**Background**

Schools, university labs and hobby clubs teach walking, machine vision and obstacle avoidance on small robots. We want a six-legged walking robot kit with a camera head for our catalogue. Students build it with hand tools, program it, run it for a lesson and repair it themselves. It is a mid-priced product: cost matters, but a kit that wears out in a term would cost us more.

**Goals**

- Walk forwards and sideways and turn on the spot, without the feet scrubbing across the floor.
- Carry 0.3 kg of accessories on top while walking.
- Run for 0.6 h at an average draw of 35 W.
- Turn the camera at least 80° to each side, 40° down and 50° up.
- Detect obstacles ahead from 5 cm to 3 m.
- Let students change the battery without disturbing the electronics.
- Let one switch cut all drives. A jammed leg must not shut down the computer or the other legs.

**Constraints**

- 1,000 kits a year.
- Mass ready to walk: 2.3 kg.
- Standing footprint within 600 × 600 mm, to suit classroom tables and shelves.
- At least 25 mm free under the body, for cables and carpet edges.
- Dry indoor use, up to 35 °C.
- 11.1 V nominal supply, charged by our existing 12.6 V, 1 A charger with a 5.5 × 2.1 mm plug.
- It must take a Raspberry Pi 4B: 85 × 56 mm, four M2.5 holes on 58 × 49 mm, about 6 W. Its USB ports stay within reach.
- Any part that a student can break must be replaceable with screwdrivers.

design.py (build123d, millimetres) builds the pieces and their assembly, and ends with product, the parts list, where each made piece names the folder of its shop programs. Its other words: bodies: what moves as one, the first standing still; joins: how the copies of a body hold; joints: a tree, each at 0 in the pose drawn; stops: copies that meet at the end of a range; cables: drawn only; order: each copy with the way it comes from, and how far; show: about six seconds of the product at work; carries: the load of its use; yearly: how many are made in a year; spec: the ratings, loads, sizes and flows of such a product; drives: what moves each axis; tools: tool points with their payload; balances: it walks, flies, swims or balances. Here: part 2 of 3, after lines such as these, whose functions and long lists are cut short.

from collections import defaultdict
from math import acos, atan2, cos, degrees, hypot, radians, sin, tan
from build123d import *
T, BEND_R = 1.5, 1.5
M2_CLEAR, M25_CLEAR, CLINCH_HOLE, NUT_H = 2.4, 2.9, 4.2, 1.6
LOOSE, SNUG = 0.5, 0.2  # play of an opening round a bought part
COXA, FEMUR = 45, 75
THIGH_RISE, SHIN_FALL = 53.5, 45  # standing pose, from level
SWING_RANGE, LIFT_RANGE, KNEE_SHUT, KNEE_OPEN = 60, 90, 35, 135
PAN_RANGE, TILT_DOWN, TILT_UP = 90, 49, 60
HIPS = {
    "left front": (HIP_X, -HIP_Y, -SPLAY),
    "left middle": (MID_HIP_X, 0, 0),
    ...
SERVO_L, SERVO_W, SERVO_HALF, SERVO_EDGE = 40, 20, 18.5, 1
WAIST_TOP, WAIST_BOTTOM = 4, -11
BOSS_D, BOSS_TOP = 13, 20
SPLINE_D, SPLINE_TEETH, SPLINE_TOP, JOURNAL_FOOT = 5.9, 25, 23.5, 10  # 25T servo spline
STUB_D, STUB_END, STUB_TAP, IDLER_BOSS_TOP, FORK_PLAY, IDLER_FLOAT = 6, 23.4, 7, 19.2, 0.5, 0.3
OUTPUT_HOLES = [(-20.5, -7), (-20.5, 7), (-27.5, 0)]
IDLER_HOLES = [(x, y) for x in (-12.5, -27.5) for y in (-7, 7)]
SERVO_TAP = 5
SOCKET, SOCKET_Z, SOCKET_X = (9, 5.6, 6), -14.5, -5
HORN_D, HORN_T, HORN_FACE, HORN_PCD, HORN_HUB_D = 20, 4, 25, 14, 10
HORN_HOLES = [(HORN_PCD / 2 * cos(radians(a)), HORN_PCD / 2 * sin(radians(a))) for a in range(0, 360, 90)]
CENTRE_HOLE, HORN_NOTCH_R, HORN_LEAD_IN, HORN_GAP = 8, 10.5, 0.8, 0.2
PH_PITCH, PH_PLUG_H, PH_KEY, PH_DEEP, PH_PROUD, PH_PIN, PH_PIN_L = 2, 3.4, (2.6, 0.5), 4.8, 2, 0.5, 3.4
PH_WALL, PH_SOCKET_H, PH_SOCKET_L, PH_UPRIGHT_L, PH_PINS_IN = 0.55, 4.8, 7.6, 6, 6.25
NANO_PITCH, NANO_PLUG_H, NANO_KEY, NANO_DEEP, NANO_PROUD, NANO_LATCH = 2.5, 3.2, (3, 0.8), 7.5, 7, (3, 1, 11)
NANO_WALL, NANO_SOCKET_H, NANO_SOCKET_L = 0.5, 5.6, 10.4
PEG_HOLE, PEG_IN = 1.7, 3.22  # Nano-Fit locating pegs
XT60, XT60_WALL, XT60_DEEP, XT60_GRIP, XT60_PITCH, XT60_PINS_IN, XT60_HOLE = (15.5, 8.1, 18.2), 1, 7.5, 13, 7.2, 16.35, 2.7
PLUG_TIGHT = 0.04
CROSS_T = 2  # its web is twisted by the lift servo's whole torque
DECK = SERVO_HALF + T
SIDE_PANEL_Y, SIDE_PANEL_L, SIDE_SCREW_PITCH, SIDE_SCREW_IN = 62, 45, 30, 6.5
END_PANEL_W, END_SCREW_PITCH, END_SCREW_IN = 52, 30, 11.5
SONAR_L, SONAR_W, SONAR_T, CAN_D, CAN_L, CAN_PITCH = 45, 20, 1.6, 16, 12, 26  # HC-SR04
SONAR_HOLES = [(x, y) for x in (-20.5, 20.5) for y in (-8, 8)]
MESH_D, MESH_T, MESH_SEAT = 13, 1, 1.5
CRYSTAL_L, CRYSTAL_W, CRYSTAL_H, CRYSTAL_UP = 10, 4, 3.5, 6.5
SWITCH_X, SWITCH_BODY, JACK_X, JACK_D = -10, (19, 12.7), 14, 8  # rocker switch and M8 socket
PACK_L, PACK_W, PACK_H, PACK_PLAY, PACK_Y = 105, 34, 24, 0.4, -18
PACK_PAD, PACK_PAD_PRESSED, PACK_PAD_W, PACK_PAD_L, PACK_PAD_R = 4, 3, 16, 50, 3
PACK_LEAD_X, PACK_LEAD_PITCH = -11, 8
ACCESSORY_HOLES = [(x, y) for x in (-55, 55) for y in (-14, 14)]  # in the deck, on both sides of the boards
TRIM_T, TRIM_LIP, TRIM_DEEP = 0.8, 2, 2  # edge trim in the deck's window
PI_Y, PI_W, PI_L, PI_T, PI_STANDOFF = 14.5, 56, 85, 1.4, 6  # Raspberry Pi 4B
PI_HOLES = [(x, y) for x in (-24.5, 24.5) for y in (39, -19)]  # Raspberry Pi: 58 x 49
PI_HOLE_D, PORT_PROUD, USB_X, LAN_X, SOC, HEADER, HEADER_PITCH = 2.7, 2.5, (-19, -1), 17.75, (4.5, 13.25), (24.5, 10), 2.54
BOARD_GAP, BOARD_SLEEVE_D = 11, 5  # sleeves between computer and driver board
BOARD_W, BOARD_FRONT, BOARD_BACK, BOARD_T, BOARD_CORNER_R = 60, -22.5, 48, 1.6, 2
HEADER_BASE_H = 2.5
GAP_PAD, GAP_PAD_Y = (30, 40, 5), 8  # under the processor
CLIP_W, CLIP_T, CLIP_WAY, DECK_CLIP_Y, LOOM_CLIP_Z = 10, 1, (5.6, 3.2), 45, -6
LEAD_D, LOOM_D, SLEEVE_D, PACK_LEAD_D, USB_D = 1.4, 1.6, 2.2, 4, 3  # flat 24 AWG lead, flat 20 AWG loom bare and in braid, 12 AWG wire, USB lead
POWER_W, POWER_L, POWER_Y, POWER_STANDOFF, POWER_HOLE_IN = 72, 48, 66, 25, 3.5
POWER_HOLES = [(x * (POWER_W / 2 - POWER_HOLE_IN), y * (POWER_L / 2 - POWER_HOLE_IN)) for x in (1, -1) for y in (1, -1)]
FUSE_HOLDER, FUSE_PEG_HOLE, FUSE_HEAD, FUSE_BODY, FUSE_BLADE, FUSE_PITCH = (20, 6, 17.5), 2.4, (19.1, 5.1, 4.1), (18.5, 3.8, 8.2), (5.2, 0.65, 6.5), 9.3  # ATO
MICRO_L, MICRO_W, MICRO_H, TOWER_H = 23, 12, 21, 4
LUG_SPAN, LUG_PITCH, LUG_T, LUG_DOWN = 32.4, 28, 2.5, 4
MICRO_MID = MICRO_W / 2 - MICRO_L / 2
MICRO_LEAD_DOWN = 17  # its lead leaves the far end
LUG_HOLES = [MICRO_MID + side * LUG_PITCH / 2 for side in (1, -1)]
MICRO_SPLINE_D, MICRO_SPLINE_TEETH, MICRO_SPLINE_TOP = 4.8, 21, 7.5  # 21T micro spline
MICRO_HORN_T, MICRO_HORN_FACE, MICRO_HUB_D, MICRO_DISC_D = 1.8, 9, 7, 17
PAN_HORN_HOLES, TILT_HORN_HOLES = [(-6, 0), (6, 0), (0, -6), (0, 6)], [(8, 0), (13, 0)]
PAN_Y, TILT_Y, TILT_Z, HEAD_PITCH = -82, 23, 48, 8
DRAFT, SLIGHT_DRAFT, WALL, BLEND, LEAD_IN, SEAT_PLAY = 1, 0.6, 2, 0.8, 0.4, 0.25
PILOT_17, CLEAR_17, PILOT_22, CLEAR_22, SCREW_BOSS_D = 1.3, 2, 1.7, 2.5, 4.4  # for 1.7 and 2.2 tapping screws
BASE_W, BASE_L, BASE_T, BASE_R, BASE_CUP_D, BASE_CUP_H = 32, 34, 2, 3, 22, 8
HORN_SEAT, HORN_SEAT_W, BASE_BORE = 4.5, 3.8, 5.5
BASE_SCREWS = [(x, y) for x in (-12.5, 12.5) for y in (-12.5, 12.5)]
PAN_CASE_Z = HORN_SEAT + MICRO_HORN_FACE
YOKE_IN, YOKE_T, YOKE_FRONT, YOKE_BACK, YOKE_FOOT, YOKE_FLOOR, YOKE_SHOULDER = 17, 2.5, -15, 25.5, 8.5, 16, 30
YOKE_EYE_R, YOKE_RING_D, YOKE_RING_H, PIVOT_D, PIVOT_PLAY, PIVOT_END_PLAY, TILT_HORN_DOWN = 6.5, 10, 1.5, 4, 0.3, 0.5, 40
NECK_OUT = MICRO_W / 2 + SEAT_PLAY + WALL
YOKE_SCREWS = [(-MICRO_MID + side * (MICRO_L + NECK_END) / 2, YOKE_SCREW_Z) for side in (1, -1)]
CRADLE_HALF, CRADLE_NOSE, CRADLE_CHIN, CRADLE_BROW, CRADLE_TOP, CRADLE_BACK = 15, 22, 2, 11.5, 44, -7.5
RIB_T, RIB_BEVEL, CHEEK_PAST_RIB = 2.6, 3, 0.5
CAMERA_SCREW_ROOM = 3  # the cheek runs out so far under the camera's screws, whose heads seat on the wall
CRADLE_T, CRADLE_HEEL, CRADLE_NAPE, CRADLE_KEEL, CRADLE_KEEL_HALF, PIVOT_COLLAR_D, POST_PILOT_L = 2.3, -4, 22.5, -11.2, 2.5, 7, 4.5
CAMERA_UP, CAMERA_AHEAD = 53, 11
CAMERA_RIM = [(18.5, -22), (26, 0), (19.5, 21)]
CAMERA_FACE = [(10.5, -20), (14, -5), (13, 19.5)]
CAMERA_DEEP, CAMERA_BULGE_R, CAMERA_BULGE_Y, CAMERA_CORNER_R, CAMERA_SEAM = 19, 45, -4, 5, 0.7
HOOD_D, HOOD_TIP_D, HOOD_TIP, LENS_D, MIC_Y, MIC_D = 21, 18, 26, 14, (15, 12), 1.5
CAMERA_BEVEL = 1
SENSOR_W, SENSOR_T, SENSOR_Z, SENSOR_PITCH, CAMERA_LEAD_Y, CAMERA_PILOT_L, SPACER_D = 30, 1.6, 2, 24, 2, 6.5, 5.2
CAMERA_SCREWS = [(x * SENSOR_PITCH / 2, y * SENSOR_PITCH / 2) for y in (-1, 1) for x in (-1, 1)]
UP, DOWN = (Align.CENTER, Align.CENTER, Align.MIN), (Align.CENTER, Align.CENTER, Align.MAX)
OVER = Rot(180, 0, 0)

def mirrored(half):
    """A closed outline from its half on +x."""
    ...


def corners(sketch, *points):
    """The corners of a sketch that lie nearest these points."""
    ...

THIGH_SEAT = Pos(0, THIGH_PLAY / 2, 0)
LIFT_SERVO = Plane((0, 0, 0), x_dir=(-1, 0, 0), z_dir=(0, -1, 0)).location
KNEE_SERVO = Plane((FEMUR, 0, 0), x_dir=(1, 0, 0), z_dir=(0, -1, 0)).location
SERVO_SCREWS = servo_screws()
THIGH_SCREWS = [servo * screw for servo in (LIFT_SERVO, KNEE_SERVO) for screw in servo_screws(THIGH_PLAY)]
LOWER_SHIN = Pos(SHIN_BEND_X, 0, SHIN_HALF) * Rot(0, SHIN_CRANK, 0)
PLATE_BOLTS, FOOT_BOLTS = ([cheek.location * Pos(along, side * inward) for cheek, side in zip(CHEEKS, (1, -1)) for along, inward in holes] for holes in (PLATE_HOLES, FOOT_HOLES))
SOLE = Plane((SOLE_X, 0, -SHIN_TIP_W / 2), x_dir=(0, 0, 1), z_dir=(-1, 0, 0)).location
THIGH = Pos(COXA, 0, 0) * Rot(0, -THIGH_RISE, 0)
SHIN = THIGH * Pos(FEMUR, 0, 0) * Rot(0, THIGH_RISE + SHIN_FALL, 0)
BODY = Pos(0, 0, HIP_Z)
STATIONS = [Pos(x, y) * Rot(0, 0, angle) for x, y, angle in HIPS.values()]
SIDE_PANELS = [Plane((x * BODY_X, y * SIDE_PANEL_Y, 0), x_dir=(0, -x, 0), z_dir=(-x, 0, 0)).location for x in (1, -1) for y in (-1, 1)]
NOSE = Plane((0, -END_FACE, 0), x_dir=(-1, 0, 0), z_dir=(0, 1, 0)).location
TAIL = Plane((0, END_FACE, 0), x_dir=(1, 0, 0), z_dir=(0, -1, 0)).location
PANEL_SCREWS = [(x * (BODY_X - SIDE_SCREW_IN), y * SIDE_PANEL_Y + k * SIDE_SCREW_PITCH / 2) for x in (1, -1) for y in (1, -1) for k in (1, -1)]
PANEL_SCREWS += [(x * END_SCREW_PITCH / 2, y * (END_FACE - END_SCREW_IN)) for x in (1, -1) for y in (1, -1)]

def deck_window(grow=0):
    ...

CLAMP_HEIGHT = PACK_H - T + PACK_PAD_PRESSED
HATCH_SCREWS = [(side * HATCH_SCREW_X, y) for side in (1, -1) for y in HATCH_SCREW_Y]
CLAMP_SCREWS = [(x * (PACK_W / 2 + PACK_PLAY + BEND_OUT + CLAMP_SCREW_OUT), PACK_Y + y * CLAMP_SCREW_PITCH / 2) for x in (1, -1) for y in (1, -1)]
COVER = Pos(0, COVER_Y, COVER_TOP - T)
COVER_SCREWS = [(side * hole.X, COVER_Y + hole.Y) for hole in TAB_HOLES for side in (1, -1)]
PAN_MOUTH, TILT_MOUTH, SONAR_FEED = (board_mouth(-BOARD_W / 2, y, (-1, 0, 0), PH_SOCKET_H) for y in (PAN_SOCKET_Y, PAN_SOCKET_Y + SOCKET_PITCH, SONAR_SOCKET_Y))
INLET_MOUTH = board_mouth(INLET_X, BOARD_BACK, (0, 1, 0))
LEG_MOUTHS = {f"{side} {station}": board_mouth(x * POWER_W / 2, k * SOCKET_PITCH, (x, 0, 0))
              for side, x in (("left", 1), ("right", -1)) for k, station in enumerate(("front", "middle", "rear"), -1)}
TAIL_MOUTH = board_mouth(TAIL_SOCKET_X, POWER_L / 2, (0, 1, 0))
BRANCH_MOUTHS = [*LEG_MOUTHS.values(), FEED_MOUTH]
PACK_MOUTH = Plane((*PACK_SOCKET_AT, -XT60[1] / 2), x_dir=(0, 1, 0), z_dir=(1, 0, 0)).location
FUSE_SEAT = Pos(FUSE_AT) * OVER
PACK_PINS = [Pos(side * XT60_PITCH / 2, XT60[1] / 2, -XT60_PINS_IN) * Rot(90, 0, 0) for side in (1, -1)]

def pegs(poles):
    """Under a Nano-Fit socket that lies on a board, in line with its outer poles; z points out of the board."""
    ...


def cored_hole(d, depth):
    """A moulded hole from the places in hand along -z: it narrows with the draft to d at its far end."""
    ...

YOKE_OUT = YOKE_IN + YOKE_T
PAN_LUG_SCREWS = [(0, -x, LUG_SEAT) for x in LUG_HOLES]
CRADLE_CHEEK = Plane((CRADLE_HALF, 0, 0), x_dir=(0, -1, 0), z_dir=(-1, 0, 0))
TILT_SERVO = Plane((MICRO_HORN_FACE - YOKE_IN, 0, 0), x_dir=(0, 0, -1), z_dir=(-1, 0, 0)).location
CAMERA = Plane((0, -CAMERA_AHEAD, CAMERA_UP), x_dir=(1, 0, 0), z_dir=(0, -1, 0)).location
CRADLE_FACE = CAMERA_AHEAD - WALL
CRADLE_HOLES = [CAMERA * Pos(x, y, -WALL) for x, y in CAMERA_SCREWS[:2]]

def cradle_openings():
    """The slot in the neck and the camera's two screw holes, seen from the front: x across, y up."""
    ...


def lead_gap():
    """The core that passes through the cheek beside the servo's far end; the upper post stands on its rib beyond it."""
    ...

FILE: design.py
def make_cradle():
    """A cheek with the pivot and two posts for the tilt servo, and a stepped wall: nose, brow and the camera's seat."""
    thick, jaw = CRADLE_T, CRADLE_FACE + CHEEK_PAST_RIB
    step = [(CRADLE_NOSE, CRADLE_CHIN), (CRADLE_NOSE, CRADLE_BROW), (CRADLE_FACE, CRADLE_BROW), (CRADLE_FACE, CRADLE_TOP), (CRADLE_FACE - thick, CRADLE_TOP)]
    cheek_t = CRADLE_HALF - TILT_SERVO.position.X - MICRO_H - SEAT_PLAY
    post_l = CRADLE_HALF - TILT_SERVO.position.X - LUG_DOWN - LUG_T
    with BuildPart() as cradle:
        with BuildSketch(CRADLE_CHEEK) as wall:
            inside = [(CRADLE_FACE - thick, CRADLE_BROW - thick), (CRADLE_NOSE - thick, CRADLE_BROW - thick)]
            Polygon(*step, *inside, (CRADLE_NOSE - thick, CRADLE_CHIN), align=None)
            fillet(corners(wall, *step[1:3], *inside), BLEND)
        extrude(amount=2 * CRADLE_HALF, taper=SLIGHT_DRAFT)
        with BuildSketch(CRADLE_CHEEK) as cheek:
            back = [(CRADLE_BACK, CRADLE_NAPE), (CRADLE_BACK, CRADLE_HEEL), (-CRADLE_KEEL_HALF, CRADLE_KEEL), (CRADLE_FACE - RIB_BEVEL, CRADLE_KEEL), (jaw, CRADLE_KEEL + 2 * RIB_BEVEL - WALL), (jaw, CRADLE_CHIN)]
            run_out = (CRADLE_FACE - thick, CAMERA_UP - SENSOR_PITCH / 2 - CAMERA_SCREW_ROOM)
            Polygon(*step, run_out, *back, align=None)
            fillet(corners(cheek, run_out, *back), WALL)
            fillet(corners(cheek, *step[1:3]), BLEND)
        extrude(amount=cheek_t, taper=SLIGHT_DRAFT)
        with BuildSketch(CRADLE_CHEEK) as ribs:  # the posts, and the ribs that tie them to the wall
            low, high = (-hole for hole in LUG_HOLES)
            inner, floor = CRADLE_FACE - thick, low - RIB_T / 2
            Polygon((0, floor), (CRADLE_FACE - RIB_BEVEL, floor), (CRADLE_FACE, floor + RIB_BEVEL), (CRADLE_FACE, CRADLE_BROW - thick / 2), (inner, CRADLE_BROW - thick / 2),
                    (inner, floor + RIB_T), (0, floor + RIB_T), align=None)
            fillet(corners(ribs, (inner, floor + RIB_T)), BLEND)
            with Locations((0, high + RIB_T / 5)):
                Rectangle(CRADLE_FACE - thick / 2, RIB_T, align=(Align.MIN, Align.CENTER))
            with Locations((0, low), (0, high)):
                Circle(SCREW_BOSS_D / 2)
        extrude(amount=post_l, taper=SLIGHT_DRAFT)
        with Locations(CRADLE_CHEEK.offset(post_l)), Locations([(0, -hole) for hole in LUG_HOLES]):
            Hole(PILOT_17 / 2, POST_PILOT_L)
        with BuildSketch(CRADLE_CHEEK):
            Circle(PIVOT_COLLAR_D / 2)
        extrude(amount=CRADLE_HALF + PIVOT_END_PLAY - YOKE_IN)
        with BuildSketch(CRADLE_CHEEK):
            Circle(PIVOT_D / 2)
        extrude(amount=CRADLE_HALF - YOKE_OUT)
        chamfer(cradle.edges().group_by(Axis.X)[-1], LEAD_IN)
        extrude(cradle_openings(), thick + 2 * LOOSE, mode=Mode.SUBTRACT)
        add(lead_gap(), mode=Mode.SUBTRACT)
    return cradle.part


def camera_outline(half, inset=0):
    with BuildSketch() as outline:
        Polygon(mirrored(half), align=None)
        if inset:
            offset(amount=-inset, kind=Kind.INTERSECTION)
        fillet(outline.vertices(), CAMERA_CORNER_R - inset)
    return outline.sketch


def camera_body(inset=0):
    """The faceted pod with its bulging face and lens hood; with an inset, the room inside it."""
    with BuildPart() as pod:
        loft([camera_outline(CAMERA_RIM, inset), Pos(0, 0, CAMERA_DEEP + 1) * camera_outline(CAMERA_FACE, inset)], ruled=True)
        with Locations((0, CAMERA_BULGE_Y, CAMERA_DEEP - CAMERA_BULGE_R)):
            Cylinder(CAMERA_BULGE_R - inset, 2 * CAMERA_BULGE_R, rotation=(0, 90, 0), mode=Mode.INTERSECT)
        with Locations((0, 0, CAMERA_DEEP / 2)):
            Cone(HOOD_D / 2 - inset, HOOD_TIP_D / 2 - inset * 0.8, HOOD_TIP - CAMERA_DEEP / 2 - inset, align=UP)
    return pod.part


def make_camera_shell():
    with BuildPart() as shell:
        add(camera_body())
        chamfer(shell.faces().filter_by(GeomType.CYLINDER).sort_by(SortBy.AREA)[-1].outer_wire().edges(), CAMERA_BEVEL)
        fillet(shell.edges().group_by(Axis.Z)[-1], BLEND)
        fillet([edge for face in shell.faces().filter_by(GeomType.CYLINDER) for wire in face.inner_wires() for edge in wire.edges()], BLEND)
        with BuildPart(mode=Mode.SUBTRACT):  # the room inside, less four screw bosses
            add(camera_body(WALL))
            with BuildSketch(Plane.XY.offset(SENSOR_Z + SENSOR_T)):
                with Locations(CAMERA_SCREWS):
                    Circle(SCREW_BOSS_D / 2)
            extrude(amount=CAMERA_DEEP, taper=-DRAFT, mode=Mode.SUBTRACT)
        with Locations([Pos(x, y, SENSOR_Z + SENSOR_T) * OVER for x, y in CAMERA_SCREWS]):
            cored_hole(PILOT_22, CAMERA_PILOT_L)
        Hole((LENS_D + SNUG) / 2)
        with Locations([(0, y) for y in MIC_Y]):
            Hole(MIC_D / 2)
    return shell.part


def ph_width(poles):
    """Of a JST PH plug."""
    return (poles + 0.4) * PH_PITCH


def ph_size(poles, length):
    """Of its socket."""
    return ph_width(poles) + 2 * PH_WALL, PH_SOCKET_H, length


CAMERA_SOCKET = ph_size(4, PH_UPRIGHT_L)


def make_camera_back():
    with BuildPart() as back:
        extrude(camera_outline(CAMERA_RIM), -WALL)
        chamfer(back.edges().group_by(Axis.Z)[-1], CAMERA_SEAM)
        with BuildSketch():  # spacers under the sensor board
            with Locations(CAMERA_SCREWS):
                Circle(SPACER_D / 2)
        extrude(amount=SENSOR_Z, taper=DRAFT)
        with Locations((0, 0, SENSOR_Z)), Locations(CAMERA_SCREWS):
            cored_hole(CLEAR_22, SENSOR_Z + WALL)
        with Locations((0, CAMERA_LEAD_Y)):
            Box(CAMERA_SOCKET[0] + LOOSE, CAMERA_SOCKET[1] + LOOSE, 2 * WALL, mode=Mode.SUBTRACT)
    return back.part


# ---------------------------------------------------------------- bought parts

# The mouths of a leg servo's sockets, z outward
END_SOCKET, LEFT_SOCKET, RIGHT_SOCKET = range(3)
SOCKETS = [
    Plane((x, y, SOCKET_Z), x_dir=(-way[1], way[0], 0), z_dir=way).location
    for x, y, way in ((SERVO_W / 2, 0, (1, 0, 0)), (SOCKET_X, SERVO_W / 2, (0, 1, 0)), (SOCKET_X, -SERVO_W / 2, (0, -1, 0)))
]


def servo_section():
    with BuildSketch() as section:
        with Locations((SERVO_W / 2 - SERVO_L / 2, 0)):
            Rectangle(SERVO_L, SERVO_W)
        chamfer(section.vertices(), SERVO_EDGE)
    return section.sketch


def spline_section(diameter, teeth):
    with BuildSketch() as section:
        radii = [diameter / 2, diameter / 2 - 0.3] * teeth
        Polygon([(r * cos(radians(k * 180 / teeth)), r * sin(radians(k * 180 / teeth))) for k, r in enumerate(radii)], align=None)
    return section.sketch


def make_servo_gear_cover():
    with BuildPart() as cover:
        extrude(Pos(0, 0, WAIST_TOP) * servo_section(), SERVO_HALF - WAIST_TOP)
        chamfer(cover.edges().group_by(Axis.Z)[-1], 0.6)
        with Locations((0, 0, BOSS_TOP)):
            Cylinder(BOSS_D / 2, BOSS_TOP - SERVO_HALF, align=DOWN)
            Hole(SPLINE_D / 2 + 0.05, BOSS_TOP - JOURNAL_FOOT + 0.1)
        with Locations((0, 0, SERVO_HALF)), Locations(OUTPUT_HOLES):
            Hole(1, SERVO_TAP)
    return cover.part


def make_servo_middle_case():
    with BuildPart() as case:
        extrude(Pos(0, 0, WAIST_BOTTOM) * servo_section(), WAIST_TOP - WAIST_BOTTOM)
    return case.part


def make_servo_idler_cover():
    with BuildPart() as cover:
        extrude(Pos(0, 0, -SERVO_HALF) * servo_section(), SERVO_HALF + WAIST_BOTTOM)
        chamfer(cover.edges().group_by(Axis.Z)[0], 0.6)
        with Locations((0, 0, -SERVO_HALF)):
            Cylinder(BOSS_D / 2, IDLER_BOSS_TOP - SERVO_HALF, align=DOWN)
            Cylinder(STUB_D / 2, STUB_END - SERVO_HALF, align=DOWN)
            with Locations(IDLER_HOLES):
                Hole(1, SERVO_TAP)
        with Locations((0, 0, -STUB_END)):
            Hole(1.5, STUB_TAP)
        with Locations(SOCKETS):
            Box(*SOCKET, align=DOWN, mode=Mode.SUBTRACT)
    return cover.part


def servo_output(diameter, teeth, foot, shoulder, top, thread):
    with BuildPart() as shaft:
        with Locations((0, 0, foot)):
            Cylinder(diameter / 2, shoulder - foot, align=UP)
        extrude(Pos(0, 0, shoulder) * spline_section(diameter - 0.02, teeth), top - shoulder)
        with Locations((0, 0, top)):
            Hole(thread / 2, 6)
    return shaft.part


def leg_horn(hub_foot):
    with BuildPart() as horn:
        with Locations((0, 0, HORN_FACE)):
            Cylinder(HORN_D / 2, HORN_T, align=DOWN)
            chamfer(horn.edges().filter_by(GeomType.CIRCLE), HORN_LEAD_IN)
            Cylinder(HORN_HUB_D / 2, HORN_FACE - hub_foot, align=DOWN)
            with Locations(HORN_HOLES):
                Hole(1, HORN_T)
    return horn.part


def make_drive_horn():
    with BuildPart() as horn:
        add(leg_horn(BOSS_TOP + HORN_GAP))
        extrude(Pos(0, 0, BOSS_TOP) * spline_section(SPLINE_D - 0.02, SPLINE_TEETH), SPLINE_TOP - BOSS_TOP, mode=Mode.SUBTRACT)
        Hole(1.6, HORN_FACE)
    return horn.part


def make_idler_horn():
    """Its screw lies sunk, so that the horn is captive before the fork slides over it."""
    with BuildPart() as horn:
        add(leg_horn(IDLER_BOSS_TOP + FORK_PLAY))
        with Locations((0, 0, HORN_FACE)):
            CounterBoreHole(STUB_D / 2 + 0.05, CENTRE_HOLE / 2, HORN_FACE - STUB_END + IDLER_FLOAT, HORN_FACE - IDLER_BOSS_TOP)
    return horn.part


def keyed_section(width, height, key):
    with BuildSketch() as section:
        Rectangle(width, height)
        with Locations((0, -(height + key[1]) / 2)):
            Rectangle(*key)
    return section.sketch


def ph_socket(poles, size):
    # Thin pins that are soldered into a board are left out, here and on the other sockets
    with BuildPart() as socket:
        Box(*size, align=DOWN)
        extrude(keyed_section(ph_width(poles), PH_PLUG_H, PH_KEY), -PH_DEEP, mode=Mode.SUBTRACT)
        with Locations((0, 0, -PH_DEEP)), GridLocations(PH_PITCH, 0, poles, 1):
            Box(PH_PIN, PH_PIN, PH_PIN_L, align=UP)
    return socket.part


def ph_plug(poles):
    with BuildPart() as plug:
        extrude(keyed_section(ph_width(poles) + PLUG_TIGHT, PH_PLUG_H, PH_KEY), -PH_DEEP)
        Box(ph_width(poles) + 1, PH_PLUG_H + 1, PH_PROUD, align=UP)
        with Locations((0, 0, -PH_DEEP)), GridLocations(PH_PITCH, 0, poles, 1):
            Box(PH_PIN + SNUG, PH_PIN + SNUG, PH_DEEP, align=UP, mode=Mode.SUBTRACT)
    return plug.part


def nano_socket(poles):
    with BuildPart() as socket:
        Box(poles * NANO_PITCH + 2 * NANO_WALL, NANO_SOCKET_H, NANO_SOCKET_L, align=DOWN)
        extrude(keyed_section(poles * NANO_PITCH, NANO_PLUG_H, NANO_KEY), -NANO_DEEP, mode=Mode.SUBTRACT)
        with Locations(pegs(poles)):
            Cylinder(PEG_HOLE / 2 - 0.05, BOARD_T, align=DOWN)
    return socket.part


def nano_plug(poles):
    # The hook under its latch is left out
    latch = NANO_SOCKET_H / 2 + SNUG
    with BuildPart() as plug:
        extrude(keyed_section(poles * NANO_PITCH + PLUG_TIGHT, NANO_PLUG_H, NANO_KEY), -NANO_DEEP)
        Box(poles * NANO_PITCH + NANO_WALL, NANO_PLUG_H + NANO_WALL, NANO_PROUD, align=UP)
        Box(NANO_LATCH[0], latch, 2, align=(Align.CENTER, Align.MAX, Align.MIN))
        with Locations((0, -latch, NANO_PROUD)):
            Box(*NANO_LATCH, align=(Align.CENTER, Align.MAX, Align.MAX))
    return plug.part


def xt60_section(inset=0, tight=0):
    """Its bevelled end, at -x, is minus."""
    with BuildSketch() as section:
        Rectangle(XT60[0] - 2 * inset + tight, XT60[1] - 2 * inset)
        chamfer(section.vertices().group_by(Axis.X)[0], 2.5 - inset / 2)
    return section.sketch


def make_pack_socket():
    with BuildPart() as socket:
        extrude(xt60_section(), -XT60[2])
        extrude(xt60_section(XT60_WALL), -XT60_DEEP, mode=Mode.SUBTRACT)
        with Locations(PACK_PINS):
            Cylinder(XT60_HOLE / 2 - 0.05, BOARD_T, align=DOWN)
    return socket.part


def make_pack_plug():
    with BuildPart() as plug:
        extrude(xt60_section(), XT60_GRIP)
        extrude(xt60_section(XT60_WALL, PLUG_TIGHT), -XT60_DEEP)
    return plug.part


def blade_fuse(tight=0):
    """In its holder's frame: z = 0 on the board."""
    with BuildPart() as fuse:
        with Locations((0, 0, FUSE_HOLDER[2])):
            Box(*FUSE_HEAD, align=UP)
            Box(*FUSE_BODY, align=DOWN)
        with Locations((0, 0, FUSE_HOLDER[2] - FUSE_BODY[2])), GridLocations(FUSE_PITCH, 0, 2, 1):
            Box(FUSE_BLADE[0], FUSE_BLADE[1] + tight, FUSE_BLADE[2], align=DOWN)
    return fuse.part


def make_fuse_holder():
    with BuildPart() as holder:
        Box(*FUSE_HOLDER, align=UP)
        add(blade_fuse(), mode=Mode.SUBTRACT)
        Cylinder(FUSE_PEG_HOLE / 2 - 0.05, BOARD_T, align=DOWN)
    return holder.part


def make_header_socket():
    with BuildPart() as socket:
        Box(2 * HEADER_PITCH, 20 * HEADER_PITCH, BOARD_GAP - HEADER_BASE_H, align=DOWN)
    return socket.part


def make_micro_case():
    with BuildPart() as case:
        with BuildSketch():
            with Locations((MICRO_MID, 0)):
                RectangleRounded(MICRO_L, MICRO_W, 0.6)
        extrude(amount=-MICRO_H)
        with BuildSketch(Plane.XY.offset(-LUG_DOWN)):
            with Locations((MICRO_MID, 0)):
                RectangleRounded(LUG_SPAN, MICRO_W, 2.5)
            with Locations([(x, 0) for x in LUG_HOLES]):
                Circle(CLEAR_17 / 2, mode=Mode.SUBTRACT)
        extrude(amount=-LUG_T)
        with BuildSketch():
            Circle(MICRO_W / 2 - 0.2)
            with Locations((-MICRO_W / 2, 0)):
                Circle(2.7)
        extrude(amount=TOWER_H)
        with Locations((0, 0, TOWER_H)):
            Hole(MICRO_SPLINE_D / 2 + 0.05, TOWER_H + 3.1)
    return case.part


def micro_horn(holes, disc):
    with BuildPart() as horn:
        with BuildSketch(Plane.XY.offset(MICRO_HORN_FACE)):
            if disc:
                Circle(MICRO_DISC_D / 2)
            else:
                with Locations((holes[-1][0] / 2, 0)):
                    SlotCenterToCenter(holes[-1][0], 5)
            with Locations(holes):
                Circle(CLEAR_17 / 2, mode=Mode.SUBTRACT)
        extrude(amount=-MICRO_HORN_T)
        with Locations((0, 0, MICRO_HORN_FACE)):
            Cylinder(MICRO_HUB_D / 2, MICRO_HORN_FACE - TOWER_H - 0.5, align=DOWN)
            Hole(1.1, MICRO_HORN_FACE)
        extrude(Pos(0, 0, TOWER_H) * spline_section(MICRO_SPLINE_D - 0.02, MICRO_SPLINE_TEETH), MICRO_SPLINE_TOP - TOWER_H, mode=Mode.SUBTRACT)
    return horn.part


CAMERA_MOUTH = Pos(0, CAMERA_LEAD_Y, SENSOR_Z - CAMERA_SOCKET[2]) * OVER


def make_camera_module():
    with BuildPart() as module:
        with BuildSketch(Plane.XY.offset(SENSOR_Z)):
            RectangleRounded(SENSOR_W, SENSOR_W, 2.5)
            with Locations(CAMERA_SCREWS):
                Circle(CLEAR_22 / 2, mode=Mode.SUBTRACT)
        extrude(amount=SENSOR_T)
        with Locations((0, 0, SENSOR_Z + SENSOR_T)):
            Box(15, 15, 6, align=UP)
            Cylinder(LENS_D / 2, HOOD_TIP - SENSOR_Z - SENSOR_T, align=UP)  # M12 lens
        with Locations((0, 0, HOOD_TIP)):
            Cone(2.5, LENS_D / 2 - 1.5, 1.5, align=DOWN, mode=Mode.SUBTRACT)
        add(CAMERA_MOUTH * ph_socket(4, CAMERA_SOCKET))
    return module.part


SONAR_MOUTH = (0, -6, SONAR_T + PH_UPRIGHT_L)


def make_sonar():
    """z = 0 on the front of its board; the cans point to -z."""
    with BuildPart() as sonar:
        with BuildSketch():
            Rectangle(SONAR_L, SONAR_W)
            with Locations(SONAR_HOLES):
                Circle(1.1, mode=Mode.SUBTRACT)
        extrude(amount=SONAR_T)
        with GridLocations(CAN_PITCH, 0, 2, 1):
            Cylinder(CAN_D / 2, CAN_L, align=DOWN)
            with Locations((0, 0, -CAN_L)):
                Hole(MESH_D / 2, MESH_SEAT)
        with BuildSketch():
            with Locations((0, CRYSTAL_UP)):
                SlotOverall(CRYSTAL_L, CRYSTAL_W)
        extrude(amount=-CRYSTAL_H)
        add(Pos(SONAR_MOUTH) * ph_socket(4, ph_size(4, PH_UPRIGHT_L)))
    return sonar.part


def make_sonar_mesh():
    with BuildPart() as mesh:
        Cylinder(MESH_D / 2, MESH_T, align=DOWN)
    return mesh.part


def make_computer():
    with BuildPart() as pi:
        with BuildSketch():
            RectangleRounded(PI_W, PI_L, 3)
            with Locations(PI_HOLES):
                Circle(PI_HOLE_D / 2, mode=Mode.SUBTRACT)
        extrude(amount=PI_T)
        with Locations((0, 0, PI_T)):
            # processor, memory, header without its 40 pins, USB-C, two HDMI, audio, camera and display sockets
            for at, size in ((SOC, (15, 15, 2.4)), ((4.5, -2.5), (15, 10, 1)), (HEADER, (5, 51, HEADER_BASE_H)), ((-25.5, 31.3), (7.5, 9, 3.2)), ((-25.5, 16.5), (7.5, 7, 3)),
                             ((-25.5, 3), (7.5, 7, 3)), ((-23, -11.5), (14, 7, 6)), ((-16.5, -4), (22, 2.5, 5.5)), ((0, 38.5), (22, 2.5, 5.5))):
                with Locations(at):
                    Box(*size, align=UP)
        with Locations((0, PI_L / 2 - 5, 0)):
            Box(11, 15, 1.4, align=DOWN)  # memory card
    return pi.part


def port_shell(width, depth, height, mouths, mouth):
    """A socket on the computer's front edge; origin at the foot of its face."""
    with BuildPart() as port:
        Box(width, depth, height, align=(Align.CENTER, Align.MIN, Align.MIN))
        with Locations([(0, 0, z) for z in mouths]):
            Box(*mouth, align=(Align.CENTER, Align.MIN, Align.CENTER), mode=Mode.SUBTRACT)
    return port.part


USB_MOUTH, USB_MOUTH_Z, USB_GRIP = (12, 9, 4.5), (3.8, 12.2), (15, 12, 7)  # USB type A


def make_usb_plug():
    with BuildPart() as plug:
        Box(*USB_MOUTH[:2], USB_MOUTH[2] + PLUG_TIGHT, align=(Align.CENTER, Align.MIN, Align.CENTER))
        Box(*USB_GRIP, align=(Align.CENTER, Align.MAX, Align.CENTER))
    return plug.part


def make_heat_sink():
    with BuildPart() as sink:
        Box(14, 14, 5.5, align=UP)
        with Locations((0, 0, 1.5)), GridLocations(2.6, 0, 5, 1):
            Box(1.6, 14, 4, align=UP, mode=Mode.SUBTRACT)
    return sink.part


def make_gap_pad():
    with BuildPart() as pad:
        Box(*GAP_PAD, align=UP)
    return pad.part


def make_battery():
    with BuildPart() as pack:
        Box(PACK_W, PACK_L, PACK_H, align=UP)
        fillet(pack.edges(), 2.5)
    return pack.part


def make_edge_trim():
    """Its lip sticks under the deck, at z = 0; its web lines the window."""
    with BuildPart() as trim:
        extrude(deck_window(TRIM_LIP), TRIM_T, dir=(0, 0, -1))
        extrude(deck_window(-0.05), TRIM_DEEP, dir=(0, 0, 1))
        extrude(deck_window(-TRIM_T), TRIM_DEEP, both=True, mode=Mode.SUBTRACT)
    return trim.part


def make_cable_clip():
    """The leads pass along x."""
    # Its strap opens to take them and is pulled tight round them; it is drawn shut and slack
    with BuildPart() as clip:
        Box(CLIP_W, CLIP_W, CLIP_T, align=UP)
        Box(CLIP_W / 2, CLIP_WAY[0] + 2 * CLIP_T, CLIP_WAY[1] + 2 * CLIP_T, align=UP)
        with Locations((0, 0, CLIP_T)):
            Box(CLIP_W, *CLIP_WAY, align=UP, mode=Mode.SUBTRACT)
    return clip.part


def make_battery_pad():
    with BuildPart() as pad:
        with BuildSketch():
            RectangleRounded(PACK_PAD_W, PACK_PAD_L, PACK_PAD_R)
        extrude(amount=PACK_PAD)
    return pad.part


SWITCH_DEEP, SWITCH_TAG_L, JACK_DEEP = 11, 6.1, 13
SWITCH_TAGS = [(x, 0, -SWITCH_DEEP - SWITCH_TAG_L) for x in (3.5, -3.5)]


def make_switch():
    with BuildPart() as switch:
        Box(21, 15, 2, align=UP)
        Box(*SWITCH_BODY, SWITCH_DEEP, align=DOWN)
        with BuildSketch(Plane.XZ):
            Polygon((-8.3, 2), (8.3, 2), (8.3, 5.1), (-8.3, 3), align=None)  # rocker
        extrude(amount=5, both=True)
        with BuildSketch(Plane.XZ):
            Polygon(mirrored([(SWITCH_BODY[0] / 2, -8), (SWITCH_BODY[0] / 2 + 0.6, -T)]), align=None)  # barbs
        extrude(amount=2, both=True)
        with Locations(SWITCH_TAGS):
            Box(0.8, 4.8, SWITCH_TAG_L, align=UP)
    return switch.part


def make_jack():
    with BuildPart() as jack:
        Cylinder(5, 2, align=UP)
        Cylinder(JACK_D / 2, 8, align=DOWN)
        Cylinder(3.25, JACK_DEEP, align=DOWN)
        with BuildSketch(Plane.XY.offset(2)):
            Circle(2.8)
            Circle(1, mode=Mode.SUBTRACT)
        extrude(amount=-10, mode=Mode.SUBTRACT)
    return jack.part


def pan_screw(d, length, head_d, head_h, point=0.0):
    """ISO 7045, or with a point a tapping screw."""
    tip = (0.1 * d, point) if point else (0.38 * d, 0.12 * d)
    with BuildPart() as screw:
        with BuildSketch(Plane.XZ):
            Polygon((0, -length), (tip[0], -length), (d / 2, tip[1] - length), (d / 2, 0), (head_d / 2, 0), (head_d / 2, 0.45 * head_h),
                    (0.3 * head_d, head_h), (0, head_h), align=None)
        revolve()
        with BuildSketch(Plane.XY.offset(head_h)):
            Rectangle(0.5 * head_d, 0.14 * head_d)
            Rectangle(0.14 * head_d, 0.5 * head_d)
        extrude(amount=-0.6 * head_h, mode=Mode.SUBTRACT)
    return screw.part


def hex_nut(d, across, height):
    with BuildPart() as nut:
        with BuildSketch():
            RegularPolygon(across / 2, 6, major_radius=False)
            Circle(d / 2, mode=Mode.SUBTRACT)
        extrude(amount=height)
    return nut.part


def make_lock_nut():
    with BuildPart() as nut:
        add(hex_nut(2, 4, NUT_H))
        with Locations((0, 0, NUT_H)):
            Cone(1.9, 1.6, 0.6, align=UP)
        Hole(1)
    return nut.part


CLINCH_SHANK, FOOT_NUT_KNURL = 0.9, 0.1  # the foot nut's knurl stands so much over its hole, and is drawn smooth


def clinch_nut(d, shank_d, body_d, height):
    with BuildPart() as nut:
        Cylinder(body_d / 2, height, align=UP)
        Cylinder(shank_d / 2, CLINCH_SHANK, align=DOWN)
        Hole(d / 2)
    return nut.part


def clinch_standoff(length):
    with BuildPart() as standoff:
        Cylinder(CLINCH_HOLE / 2, length, align=UP)
        Hole(1.25)
    return standoff.part


def make_board_sleeve():
    with BuildPart() as sleeve:
        Cylinder(BOARD_SLEEVE_D / 2, BOARD_GAP, align=UP)
        Hole(PI_HOLE_D / 2)
    return sleeve.part


# ---------------------------------------------------------------- every copy, in the order of assembly

PLACES, BODIES, JOINS = defaultdict(list), {"chassis": []}, []
X, Y, Z = Vector(1, 0, 0), Vector(0, 1, 0), Vector(0, 0, 1)


def point(frame, at=(0, 0, 0)):
    return [round(v, 3) for v in (frame * Pos(at)).position]


def direction(frame, way):
    return [round(v, 4) + 0.0 for v in (frame * Pos(way)).position - frame.position]


def fit(piece, body, *places):
    """Enters copies of a piece on a body, and gives their names."""
    names = [f"{piece}-{len(PLACES[piece]) + k + 1}" for k in range(len(places))]
    PLACES[piece] += places
    BODIES.setdefault(body, []).extend(names)
    return names


def last(piece):
    return f"{piece}-{len(PLACES[piece])}"


def put(piece, body, places, way=Z, travel=15, join=None):
    """Steps for copies that each come from `way`, in their own coordinates; join: (the copy that holds them, how)."""
    steps = defaultdict(list)
    for place in places:
        steps[tuple(direction(place, way))] += fit(piece, body, place)
        if join:
            JOINS.append([last(piece), *join])
    return [{"put": names, "from": list(side), "travel": travel} for side, names in steps.items()]


def group(name, steps, frame, way, travel):
    return [{"group": name, "steps": steps}, {"put": ["@" + name], "from": direction(frame, way), "travel": travel}]


def leg_servo(joint, case, case_body, output, output_body, way, plugged, clip=None):
    """Steps for one servo, its plug and the loom's clip; case and output are where these two lie."""
    parts = [fit(piece, case_body, case)[0] for piece in ("Servo gear cover", "Servo middle case", "Servo idler cover")]
    sockets = fit("Servo socket", case_body, *[case * socket for socket in SOCKETS])
    MOTORS[joint] = [parts[0], *fit("Servo output", output_body, output)]
    steps = [{"put": parts + sockets + MOTORS[joint][1:], "from": direction(case, way), "travel": 30}]
    steps += put("Lead plug", case_body, [case * SOCKETS[plugged]], travel=7, join=(sockets[plugged], "press"))
    return steps + (put("Cable clip", case_body, [case * clip], travel=5, join=(parts[1], "glue")) if clip else [])


def horns(servo, case_body, fork_body):
    """The drive horn sticks on its spline; the idler horn is kept by its sunk screw."""
    steps = put("Drive horn", fork_body, [servo], travel=6) + put("Idler horn", fork_body, [servo * OVER], travel=7)
    return steps + put("Idler screw", case_body, [servo * OVER * Pos(0, 0, STUB_END)])


def horn_screws(servo, fork_body, t):
    """The drive horn's centre screw goes in first, and its collar centres the fork; then both horns are screwed to the fork."""
    steps = put("Horn screw", fork_body, [servo * Pos(0, 0, HORN_FACE)])
    return steps + put("Screw M2x6", fork_body, [servo * side * Pos(x, y, HORN_FACE + t) for side in (Location(), OVER) for x, y in HORN_HOLES])


def panel(piece, frame, pitch, screw_in):
    steps = put(piece, "chassis", [frame])
    nuts = [frame * Pos(x * pitch / 2, side * (SERVO_HALF - T), screw_in) * Rot(side * 90, 0, 0) for side in (1, -1) for x in (1, -1)]
    for side in (nuts[:2], nuts[2:]):
        steps.append({"put": fit("Clinch nut", "chassis", *side), "path": [direction(side[0], Z * 4), direction(frame, Z * 20)]})
        JOINS.extend([nut, last(piece), "press"] for nut in steps[-1]["put"])
    return steps


ORDER, JOINTS, DRIVES, MOTORS = [], [], [], {}
BELLY, FLOOR, ON_DECK = BODY * Pos(0, 0, -DECK), BODY * Pos(0, 0, -SERVO_HALF), BODY * Pos(0, 0, DECK)
LEGS = {leg: BODY * station for leg, station in zip(HIPS, STATIONS)}
PACK, POWER = BELLY * Pos(0, PACK_Y), BELLY * Pos(0, POWER_Y, POWER_STANDOFF)
# On the end of the swing and the lift servo: it holds the loom on each side of the hip
LOOM_CLIP = Plane((SERVO_W / 2, 0, LOOM_CLIP_Z), x_dir=(0, 0, 1), z_dir=(1, 0, 0)).location
# The swing servo's side socket that faces the loom
FEED_SOCKET = {leg: LEFT_SOCKET if leg in ("left front", "left middle", "right rear") else RIGHT_SOCKET for leg in HIPS}

# The belly with the swing servos, the pack's clamp, the power board and the panels
ORDER += put("Belly plate", "chassis", [BELLY])
ORDER += put("Clinch nut", "chassis", [FLOOR * Pos(screw) for screw in HATCH_SCREWS], join=(last("Belly plate"), "press"))
ORDER += put("Long standoff", "chassis", [BELLY * Pos(x, POWER_Y + y) for x, y in POWER_HOLES], -Z, 30, (last("Belly plate"), "press"))
for leg, hip in LEGS.items():
    ORDER += leg_servo(f"{leg} swing", hip, "chassis", hip, f"{leg} hip", Z, FEED_SOCKET[leg], LOOM_CLIP)
    ORDER += put("Screw M2x6", "chassis", [hip * screw for screw in SERVO_SCREWS[len(OUTPUT_HOLES):]])
steps = put("Battery clamp", "chassis", [FLOOR * Pos(0, PACK_Y)])
steps += put("Clinch nut", "chassis", [FLOOR * Pos(x, y, T) for x, y in CLAMP_SCREWS], travel=30, join=(last("Battery clamp"), "press"))
steps += put("Battery pad", "chassis", [FLOOR * Pos(0, PACK_Y, CLAMP_HEIGHT - PACK_PAD)], -Z, 30, (last("Battery clamp"), "glue"))
ORDER += group("clamp", steps, BODY, Z, 45)
ORDER += put("Screw M2.5x5", "chassis", [BELLY * Pos(screw) * OVER for screw in CLAMP_SCREWS])
SOLDERED = ("Power board-1", "solder")
steps = put("Power board", "chassis", [POWER]) + put("Board socket", "chassis", [POWER * mouth for mouth in BRANCH_MOUTHS], -Y, join=SOLDERED)
steps += put("Tail socket", "chassis", [POWER * TAIL_MOUTH], -Y, join=SOLDERED)

steps += put("Pack socket", "chassis", [POWER * PACK_MOUTH], -Y, join=SOLDERED) + put("Fuse holder", "chassis", [POWER * FUSE_SEAT], join=SOLDERED)
ORDER += group("power board", steps, BODY, Z, 45) + put("Screw M2.5x5", "chassis", [POWER * Pos(x, y, BOARD_T) for x, y in POWER_HOLES])
for k, place in enumerate(PLACES["Board socket"], 1):
    ORDER += put("Loom plug", "chassis", [place], travel=8, join=(f"Board socket-{k}", "press"))
ORDER += put("Tail plug", "chassis", [POWER * TAIL_MOUTH], travel=8, join=("Tail socket-1", "press"))
for k, side in enumerate(SIDE_PANELS, 1):
    ORDER += group(f"side panel {k}", panel("Side panel", BODY * side, SIDE_SCREW_PITCH, SIDE_SCREW_IN), BODY, Z, 45)
SONAR = BODY * NOSE * Pos(0, 0, T + NUT_H)
steps = panel("Nose panel", BODY * NOSE, END_SCREW_PITCH, END_SCREW_IN)
steps += put("Screw M2x8", "chassis", [BODY * NOSE * Pos(hole) * OVER for hole in SONAR_HOLES])
steps += put("Nut M2", "chassis", [SONAR * Pos(x, y, -NUT_H) for x, y in SONAR_HOLES], travel=20)
steps += put("Sonar", "chassis", [SONAR], travel=30)
steps[-1]["put"] += fit("Sonar mesh", "chassis", *[SONAR * Pos(side * CAN_PITCH / 2, 0, MESH_SEAT - CAN_L) for side in (1, -1)])
steps += put("Lock nut M2", "chassis", [SONAR * Pos(x, y, SONAR_T) for x, y in SONAR_HOLES], travel=20)
steps += put("Sensor plug", "chassis", [SONAR * Pos(SONAR_MOUTH)], join=(last("Sonar"), "press"))
ORDER += group("nose", steps, BODY, Z, 45)
SWITCH, JACK = BODY * TAIL * Pos(SWITCH_X, 0) * OVER, BODY * TAIL * Pos(JACK_X, 0) * OVER
steps = panel("Tail panel", BODY * TAIL, END_SCREW_PITCH, END_SCREW_IN)
steps += put("Power switch", "chassis", [SWITCH], travel=20, join=(last("Tail panel"), "snap"))
steps += put("Charging socket", "chassis", [JACK]) + put("Socket nut", "chassis", [BODY * TAIL * Pos(JACK_X, 0, T)], travel=20)
ORDER += group("tail", steps, BODY, Z, 45)
ORDER += put("Screw M2.5x5", "chassis", [BELLY * Pos(screw) * OVER for screw in PANEL_SCREWS])

# The head, built on the deck plate
HEAD = ON_DECK * Pos(0, PAN_Y)
PAN_SERVO = HEAD * Plane((0, 0, PAN_CASE_Z), x_dir=(0, -1, 0), z_dir=(0, 0, -1)).location
TILT = HEAD * Pos(0, TILT_Y, TILT_Z) * Rot(-HEAD_PITCH, 0, 0)
TILT_HORN = HEAD * Pos(0, TILT_Y, TILT_Z) * Rot(TILT_HORN_DOWN - 90, 0, 0) * TILT_SERVO
DECK_CLIP, SERVO_CLIP = HEAD * Pos(0, DECK_CLIP_Y), TILT * Plane((0, MICRO_W / 2, -MICRO_MID), x_dir=(0, 0, 1), z_dir=(0, 1, 0)).location
UNDER_DECK = BODY * Pos(0, 0, SERVO_HALF)
deck = put("Deck plate", "chassis", [UNDER_DECK])
deck += put("Clinch nut", "chassis", [UNDER_DECK * Pos(screw) * OVER for screw in COVER_SCREWS + ACCESSORY_HOLES], join=(last("Deck plate"), "press"))
deck += put("Standoff", "chassis", [UNDER_DECK * Pos(x, PI_Y + y) for x, y in PI_HOLES], -Z, join=(last("Deck plate"), "press"))
deck += put("Clinch nut", "chassis", [HEAD * Pos(x, y, -T) * OVER for x, y in BASE_SCREWS], join=(last("Deck plate"), "press"))
deck += put("Edge trim", "chassis", [UNDER_DECK], -Z, join=(last("Deck plate"), "glue")) + put("Cable clip", "chassis", [DECK_CLIP], join=(last("Deck plate"), "glue"))
deck += put("Head base", "chassis", [HEAD]) + put("Screw M2.5x5", "chassis", [HEAD * Pos(x, y, BASE_T) for x, y in BASE_SCREWS])
deck += put("Pan horn", "chassis", [PAN_SERVO * Rot(0, 0, 90)], -Z)
deck += put("Tapping screw 1.7x6", "chassis", [HEAD * Pos(x, y, HORN_SEAT + MICRO_HORN_T) for x, y in PAN_HORN_HOLES])

camera = put("Camera shell", "head", [TILT * CAMERA]) + put("Camera module", "head", [TILT * CAMERA], -Z, 30) + put("Camera back", "head", [TILT * CAMERA], -Z)
camera += put("Tapping screw 2.2x10", "head", [TILT * CAMERA * Pos(x, y, -WALL) * OVER for x, y in CAMERA_SCREWS[2:]])
camera += put("Sensor plug", "head", [TILT * CAMERA * CAMERA_MOUTH], travel=7, join=(last("Camera module"), "press"))
MOTORS["head tilt"] = fit("Micro servo case", "head", TILT * TILT_SERVO) + fit("Micro servo output", "yoke", TILT_HORN)
cradle = put("Cradle", "head", [TILT]) + [{"put": MOTORS["head tilt"], "from": direction(TILT, Y), "travel": 20}]  # from behind, with its lead in the gap
cradle += put("Tapping screw 1.7x6", "head", [TILT * TILT_SERVO * Pos(x, 0, -LUG_DOWN) for x in LUG_HOLES])
cradle += group("camera", camera, TILT * CAMERA, Z, 25)
cradle += put("Tapping screw 2.2x13", "head", [TILT * hole * Pos(0, 0, -CRADLE_T) * OVER for hole in CRADLE_HOLES])
cradle += put("Cable clip", "head", [SERVO_CLIP], join=(MOTORS["head tilt"][0], "glue"))
MOTORS["head pan"] = fit("Micro servo case", "yoke", PAN_SERVO) + fit("Micro servo output", "chassis", PAN_SERVO * Rot(0, 0, 90))
yoke = put("Right yoke", "yoke", [HEAD]) + [{"put": MOTORS["head pan"], "from": [0, 0, 1], "travel": 50}]
yoke += put("Tapping screw 1.7x6", "yoke", [HEAD * Pos(screw) * Pos(0, 0, LUG_T) for screw in PAN_LUG_SCREWS], travel=8) + put("Tilt horn", "yoke", [TILT_HORN], -Z, 25)
yoke += put("Tapping screw 1.7x6", "yoke", [TILT_HORN * Pos(x, y, MICRO_HORN_FACE - MICRO_HORN_T) * OVER for x, y in TILT_HORN_HOLES])
yoke += group("cradle", cradle, HEAD, X, 50) + put("Screw M2x6", "yoke", [TILT_HORN * Pos(0, 0, MICRO_HORN_FACE)]) + put("Left yoke", "yoke", [HEAD], X, 30)
yoke += put("Tapping screw 2.2x10", "yoke", [HEAD * Pos(NECK_OUT, y, z) * Rot(0, 90, 0) for y, z in YOKE_SCREWS], travel=25)
deck += group("yoke", yoke, HEAD, Z, 20) + put("Screw M2x6", "chassis", [PAN_SERVO * Pos(0, 0, MICRO_HORN_FACE)])
ORDER += group("deck", deck, BODY, Z, 30)
ORDER += put("Screw M2x6", "chassis", [hip * screw for hip in LEGS.values() for screw in SERVO_SCREWS[:len(OUTPUT_HOLES)]])
ORDER += put("Screw M2.5x5", "chassis", [ON_DECK * Pos(screw) for screw in PANEL_SCREWS])

# The legs, from the hip out
for leg, hip in LEGS.items():
    hip_body, thigh_body, shin_body = (f"{leg} {link}" for link in ("hip", "thigh", "shin"))
    thigh, shin = hip * THIGH, hip * SHIN
    lift, knee, lower = thigh * LIFT_SERVO, thigh * KNEE_SERVO, shin * LOWER_SHIN
    lift_horns, knee_horns = hip * Pos(COXA, 0, 0) * LIFT_SERVO, shin * LIFT_SERVO
    ORDER += horns(hip, "chassis", hip_body) + put("Hip cross", hip_body, [hip], X, 30) + horn_screws(hip, hip_body, CROSS_T)

    steps = put("Thigh", thigh_body, [thigh * THIGH_SEAT])
    steps += leg_servo(f"{leg} lift", lift, thigh_body, lift_horns, hip_body, Y, LEFT_SOCKET, LOOM_CLIP)
    steps += leg_servo(f"{leg} knee", knee, thigh_body, knee_horns, shin_body, -Y, RIGHT_SOCKET)
    steps += put("Screw M2x6", thigh_body, [thigh * screw for screw in THIGH_SCREWS]) + horns(lift_horns, thigh_body, hip_body) + horns(knee_horns, thigh_body, shin_body)
    ORDER += group(thigh_body, steps, hip, X, 30) + horn_screws(lift_horns, hip_body, CROSS_T)

    steps = put("Shin", shin_body, [shin]) + put("Shin plate", shin_body, [lower])
    foot = put("Foot", shin_body, [lower * SOLE])
    foot += put("Foot nut", shin_body, [shin * bolt * Pos(0, 0, -T) * OVER for bolt in FOOT_BOLTS], travel=5, join=(last("Foot"), "press"))
    foot += put("Foot pad", shin_body, [lower * SOLE], -Z, 10, (last("Foot"), "snap"))
    steps += group(f"{leg} foot", foot, lower, Z, 25) + put("Screw M2x6", shin_body, [shin * bolt * Pos(0, 0, T) for bolt in PLATE_BOLTS + FOOT_BOLTS])
    ORDER += group(shin_body, steps, thigh, X, 35) + horn_screws(knee_horns, shin_body, T)

    # Each range is the controller's for that joint alone; it also keeps a folded leg off the belly and off its neighbours
    for joint, on, moves, frame, axis, span in (
        ("swing", "chassis", hip_body, hip, Z, [-SWING_RANGE, SWING_RANGE]),
        ("lift", hip_body, thigh_body, thigh, -Y, [-LIFT_RANGE - THIGH_RISE, LIFT_RANGE - THIGH_RISE]),
        ("knee", thigh_body, shin_body, shin, -Y, [-KNEE_SHUT, KNEE_OPEN]),
    ):
        JOINTS.append({"name": f"{leg} {joint}", "type": "hinge", "on": on, "moves": moves, "at": point(frame), "axis": direction(frame, axis), "range": span})
        # Peak is the servo's stall torque; rated is what it holds without overheating, an estimate
        DRIVES.append({"joint": f"{leg} {joint}", "by": MOTORS[f"{leg} {joint}"], "rated": 0.8, "peak": 2.0, "speed": 333, "brake": False})

JOINTS += [
    {"name": "head pan", "type": "hinge", "on": "chassis", "moves": "yoke", "at": point(HEAD, (0, 0, PAN_CASE_Z)), "axis": [0, 0, 1], "range": [-PAN_RANGE, PAN_RANGE]},
    {"name": "head tilt", "type": "hinge", "on": "yoke", "moves": "head", "at": point(TILT), "axis": [-1, 0, 0], "range": [-TILT_DOWN, TILT_UP]},
]
DRIVES += [{"joint": joint, "by": MOTORS[joint], "rated": 0.06, "peak": 0.17, "speed": 500, "brake": False} for joint in ("head pan", "head tilt")]

# The boards and the cover
PI = UNDER_DECK * Pos(0, PI_Y, PI_STANDOFF)
BOARD = PI * Pos(0, 0, PI_T + BOARD_GAP)
USB_PORTS = [PI * Pos(x, -PI_L / 2 - PORT_PROUD, PI_T) for x in USB_X]
USB_PLUG = USB_PORTS[0] * Pos(0, 0, USB_MOUTH_Z[0])
computer = fit("Computer", "chassis", PI) + fit("USB socket", "chassis", *USB_PORTS) + fit("Network socket", "chassis", PI * Pos(LAN_X, -PI_L / 2 - PORT_PROUD, PI_T))
# The computer's 6 W leave through the gap pad and the deck, 6 K/W beside 12 K/W to the air: its processor stays near 60 C
ORDER += put("Gap pad", "chassis", [ON_DECK * Pos(SOC[0], PI_Y + GAP_PAD_Y)], join=(last("Deck plate"), "glue"))
ORDER += [{"put": computer, "from": [0, 0, 1], "travel": 40}]
ORDER += put("Heat sink", "chassis", [PI * Pos(*SOC, PI_T + 2.4)], join=(last("Computer"), "glue"))
ORDER += put("Camera plug", "chassis", [USB_PLUG], -Y, 11, ("USB socket-1", "press"))
ORDER += put("Board sleeve", "chassis", [PI * Pos(x, y, PI_T) for x, y in PI_HOLES])
SOLDERED = ("Driver board-1", "solder")
steps = put("Driver board", "chassis", [BOARD]) + put("Header socket", "chassis", [BOARD * Pos(HEADER)], -Z, join=SOLDERED)
steps += put("Board socket", "chassis", [BOARD * INLET_MOUTH], -Y, join=SOLDERED) + put("Sonar socket", "chassis", [BOARD * SONAR_FEED], -Y, join=SOLDERED)
steps += put("Head socket", "chassis", [BOARD * PAN_MOUTH, BOARD * TILT_MOUTH], -Y, join=SOLDERED)
# Its long screws reach through the sleeves and the computer into the deck's standoffs
ORDER += group("driver board", steps, BODY, Z, 20) + put("Screw M2.5x20", "chassis", [BOARD * Pos(x, y, BOARD_T) for x, y in PI_HOLES], travel=25)
for plug, socket, place in (("Loom plug", last("Board socket"), BOARD * INLET_MOUTH),
                            ("Lead plug", "Head socket-1", BOARD * PAN_MOUTH), ("Lead plug", "Head socket-2", BOARD * TILT_MOUTH), ("Sensor plug", "Sonar socket-1", BOARD * SONAR_FEED)):
    ORDER += put(plug, "chassis", [place], travel=8, join=(socket, "press"))
ORDER += put("Cover", "chassis", [BODY * COVER], travel=45) + put("Screw M2.5x5", "chassis", [ON_DECK * Pos(x, y, T) for x, y in COVER_SCREWS])

# Fuse and pack go in last, from below; the robot lies on its back for it, on legs stretched upright past its head
ORDER += put("Fuse", "chassis", [POWER * FUSE_SEAT], travel=30, join=("Fuse holder-1", "press")) + put("Battery", "chassis", [PACK], -Z, 30)
ORDER += put("Pack plug", "chassis", [POWER * PACK_MOUTH], travel=8, join=("Pack socket-1", "press")) + put("Battery hatch", "chassis", [BELLY * Pos(0, 0, -T)], -Z)
ORDER += put("Screw M2.5x5", "chassis", [BELLY * Pos(x, y, -T) * OVER for x, y in HATCH_SCREWS])

# ---------------------------------------------------------------- cables


# A lead's two to four cores are one cable, as thick as the lead; its slack slides through the points on the way
def lead(d, finish, start, *ways, end):
    """A cable between two mouths, each a body and a frame whose z points out of it; a way is a body, a frame and points in that frame."""
    stops = [(start[0], start[1].position), *[(body, (frame * Pos(at)).position) for body, frame, *points in ways for at in points], (end[0], end[1].position)]
    spans = [b - a for (_, a), (_, b) in zip(stops, stops[1:])]
    headings = [Plane(start[1]).z_dir, *[(a / a.length**2 + b / b.length**2).normalized() for a, b in zip(spans, spans[1:])], -Plane(end[1]).z_dir]
    if ways:  # it leaves each mouth in a plain arc
        for near, tip, span in ((1, 0, spans[0]), (-2, -1, spans[-1])):
            headings[near] = span * (2 * headings[tip].dot(span) / span.length**2) - headings[tip]
    return {"d": d, "finish": finish, "through": [[body, point(Location(), at), direction(Location(), way)] for (body, at), way in zip(stops, headings)]}


def mouth(frame, at, way):
    return frame * Plane(at, z_dir=way).location


PLUGGED, LATCHED, SHEATH, RED_SHEATH = Pos(0, 0, PH_PROUD), Pos(0, 0, NANO_PROUD), "black rubber", "red rubber"
# From the power board's edge along the side panels to the swing servos, on the left side
LEG_WAYS = {
    "rear": [(48.5, 80, 7), (51, 88, -4), (57, 95, -12.5), (63.5, 101.5, -14.5)],
    "middle": [(49, 61, 6.5), (49.5, 48, -2), (51, 33, -9), (59, 20, -13), (79, 18, -14.5)],
    "front": [(48.5, 51, 11), (45, 35, 12), (42, -55, 6), (52, -89, -9), (63.5, -101.5, -14.5)],
}
IN_CLIP = [(x, 0, CLIP_T + CLIP_WAY[1] / 2) for x in (-CLIP_W / 4, CLIP_W / 4)]
THIGH_WAY = [(11, -17.5), (25, -12), (FEMUR - 25, -12), (FEMUR - 11, -17.5)]  # close under the servos
CABLES = []
# A leg's loom runs on past each servo, whose plug hangs on a short 24 AWG tail that is spliced into it; loom and tail are drawn as meeting at the plug
for leg, hip in LEGS.items():
    side, station = leg.split()
    thigh, hip_body, thigh_body, hand = hip * THIGH, f"{leg} hip", f"{leg} thigh", 1 if FEED_SOCKET[leg] == LEFT_SOCKET else -1
    way = [(x if side == "left" else -x, y, z) for x, y, z in LEG_WAYS[station]]
    swing_plug, lift_plug, knee_plug = (place * PLUGGED for place in (hip * SOCKETS[FEED_SOCKET[leg]], thigh * LIFT_SERVO * SOCKETS[LEFT_SOCKET], thigh * KNEE_SERVO * SOCKETS[RIGHT_SOCKET]))
    CABLES += [
        lead(LOOM_D, SHEATH, ("chassis", POWER * LEG_MOUTHS[leg] * LATCHED), ("chassis", BODY, *way), end=("chassis", swing_plug)),
        # In a braided sleeve from clip to clip through the hip's window, with slack for both joints
        lead(SLEEVE_D, SHEATH, ("chassis", swing_plug), ("chassis", hip, *[(x, hand * y, z) for x, y, z in ((1.5, 19, -16.5), (9.5, 14.5, -18), (13, 3.5, -15.5))]),
             ("chassis", hip * LOOM_CLIP, *IN_CLIP), (hip_body, hip, (19.5, 0.5, 6), (23.5, -1.5, 7)),
             (thigh_body, thigh, (-8.5, -13.5, 13), (-13, -13.5, 8), (-13.5, -2, 0)), (thigh_body, thigh * LIFT_SERVO * LOOM_CLIP, *IN_CLIP[::-1]),
             (thigh_body, thigh, (-14, 16, -4), (-8.5, 16.5, -17), (-2, 15, -19)), end=(thigh_body, lift_plug)),
        lead(LOOM_D, SHEATH, (thigh_body, lift_plug), (thigh_body, thigh, *[(x, -SOCKET_Z, z) for x, z in THIGH_WAY]), end=(thigh_body, knee_plug)),
    ]
PACK_PLUS, PACK_MINUS = (mouth(PACK, (PACK_LEAD_X, PACK_L / 2, (PACK_H + side * PACK_LEAD_PITCH) / 2), Y) for side in (1, -1))
PLUG_PLUS, PLUG_MINUS = (POWER * PACK_MOUTH * Pos(side * XT60_PITCH / 2, 0, XT60_GRIP) for side in (1, -1))
CHARGE_POLES, KEY_POLE, KEY_RETURN = (POWER * TAIL_MOUTH * LATCHED * Pos(k * NANO_PITCH, 0) for k in (1, -0.5, -1.5))
SWITCH_IN, SWITCH_OUT = (mouth(SWITCH, tag, -Z) for tag in SWITCH_TAGS)
PAN_LEAD, TILT_LEAD = (mouth(servo, (MICRO_W / 2 - MICRO_L, 0, -MICRO_LEAD_DOWN), -X) for servo in (PAN_SERVO, TILT * TILT_SERVO))
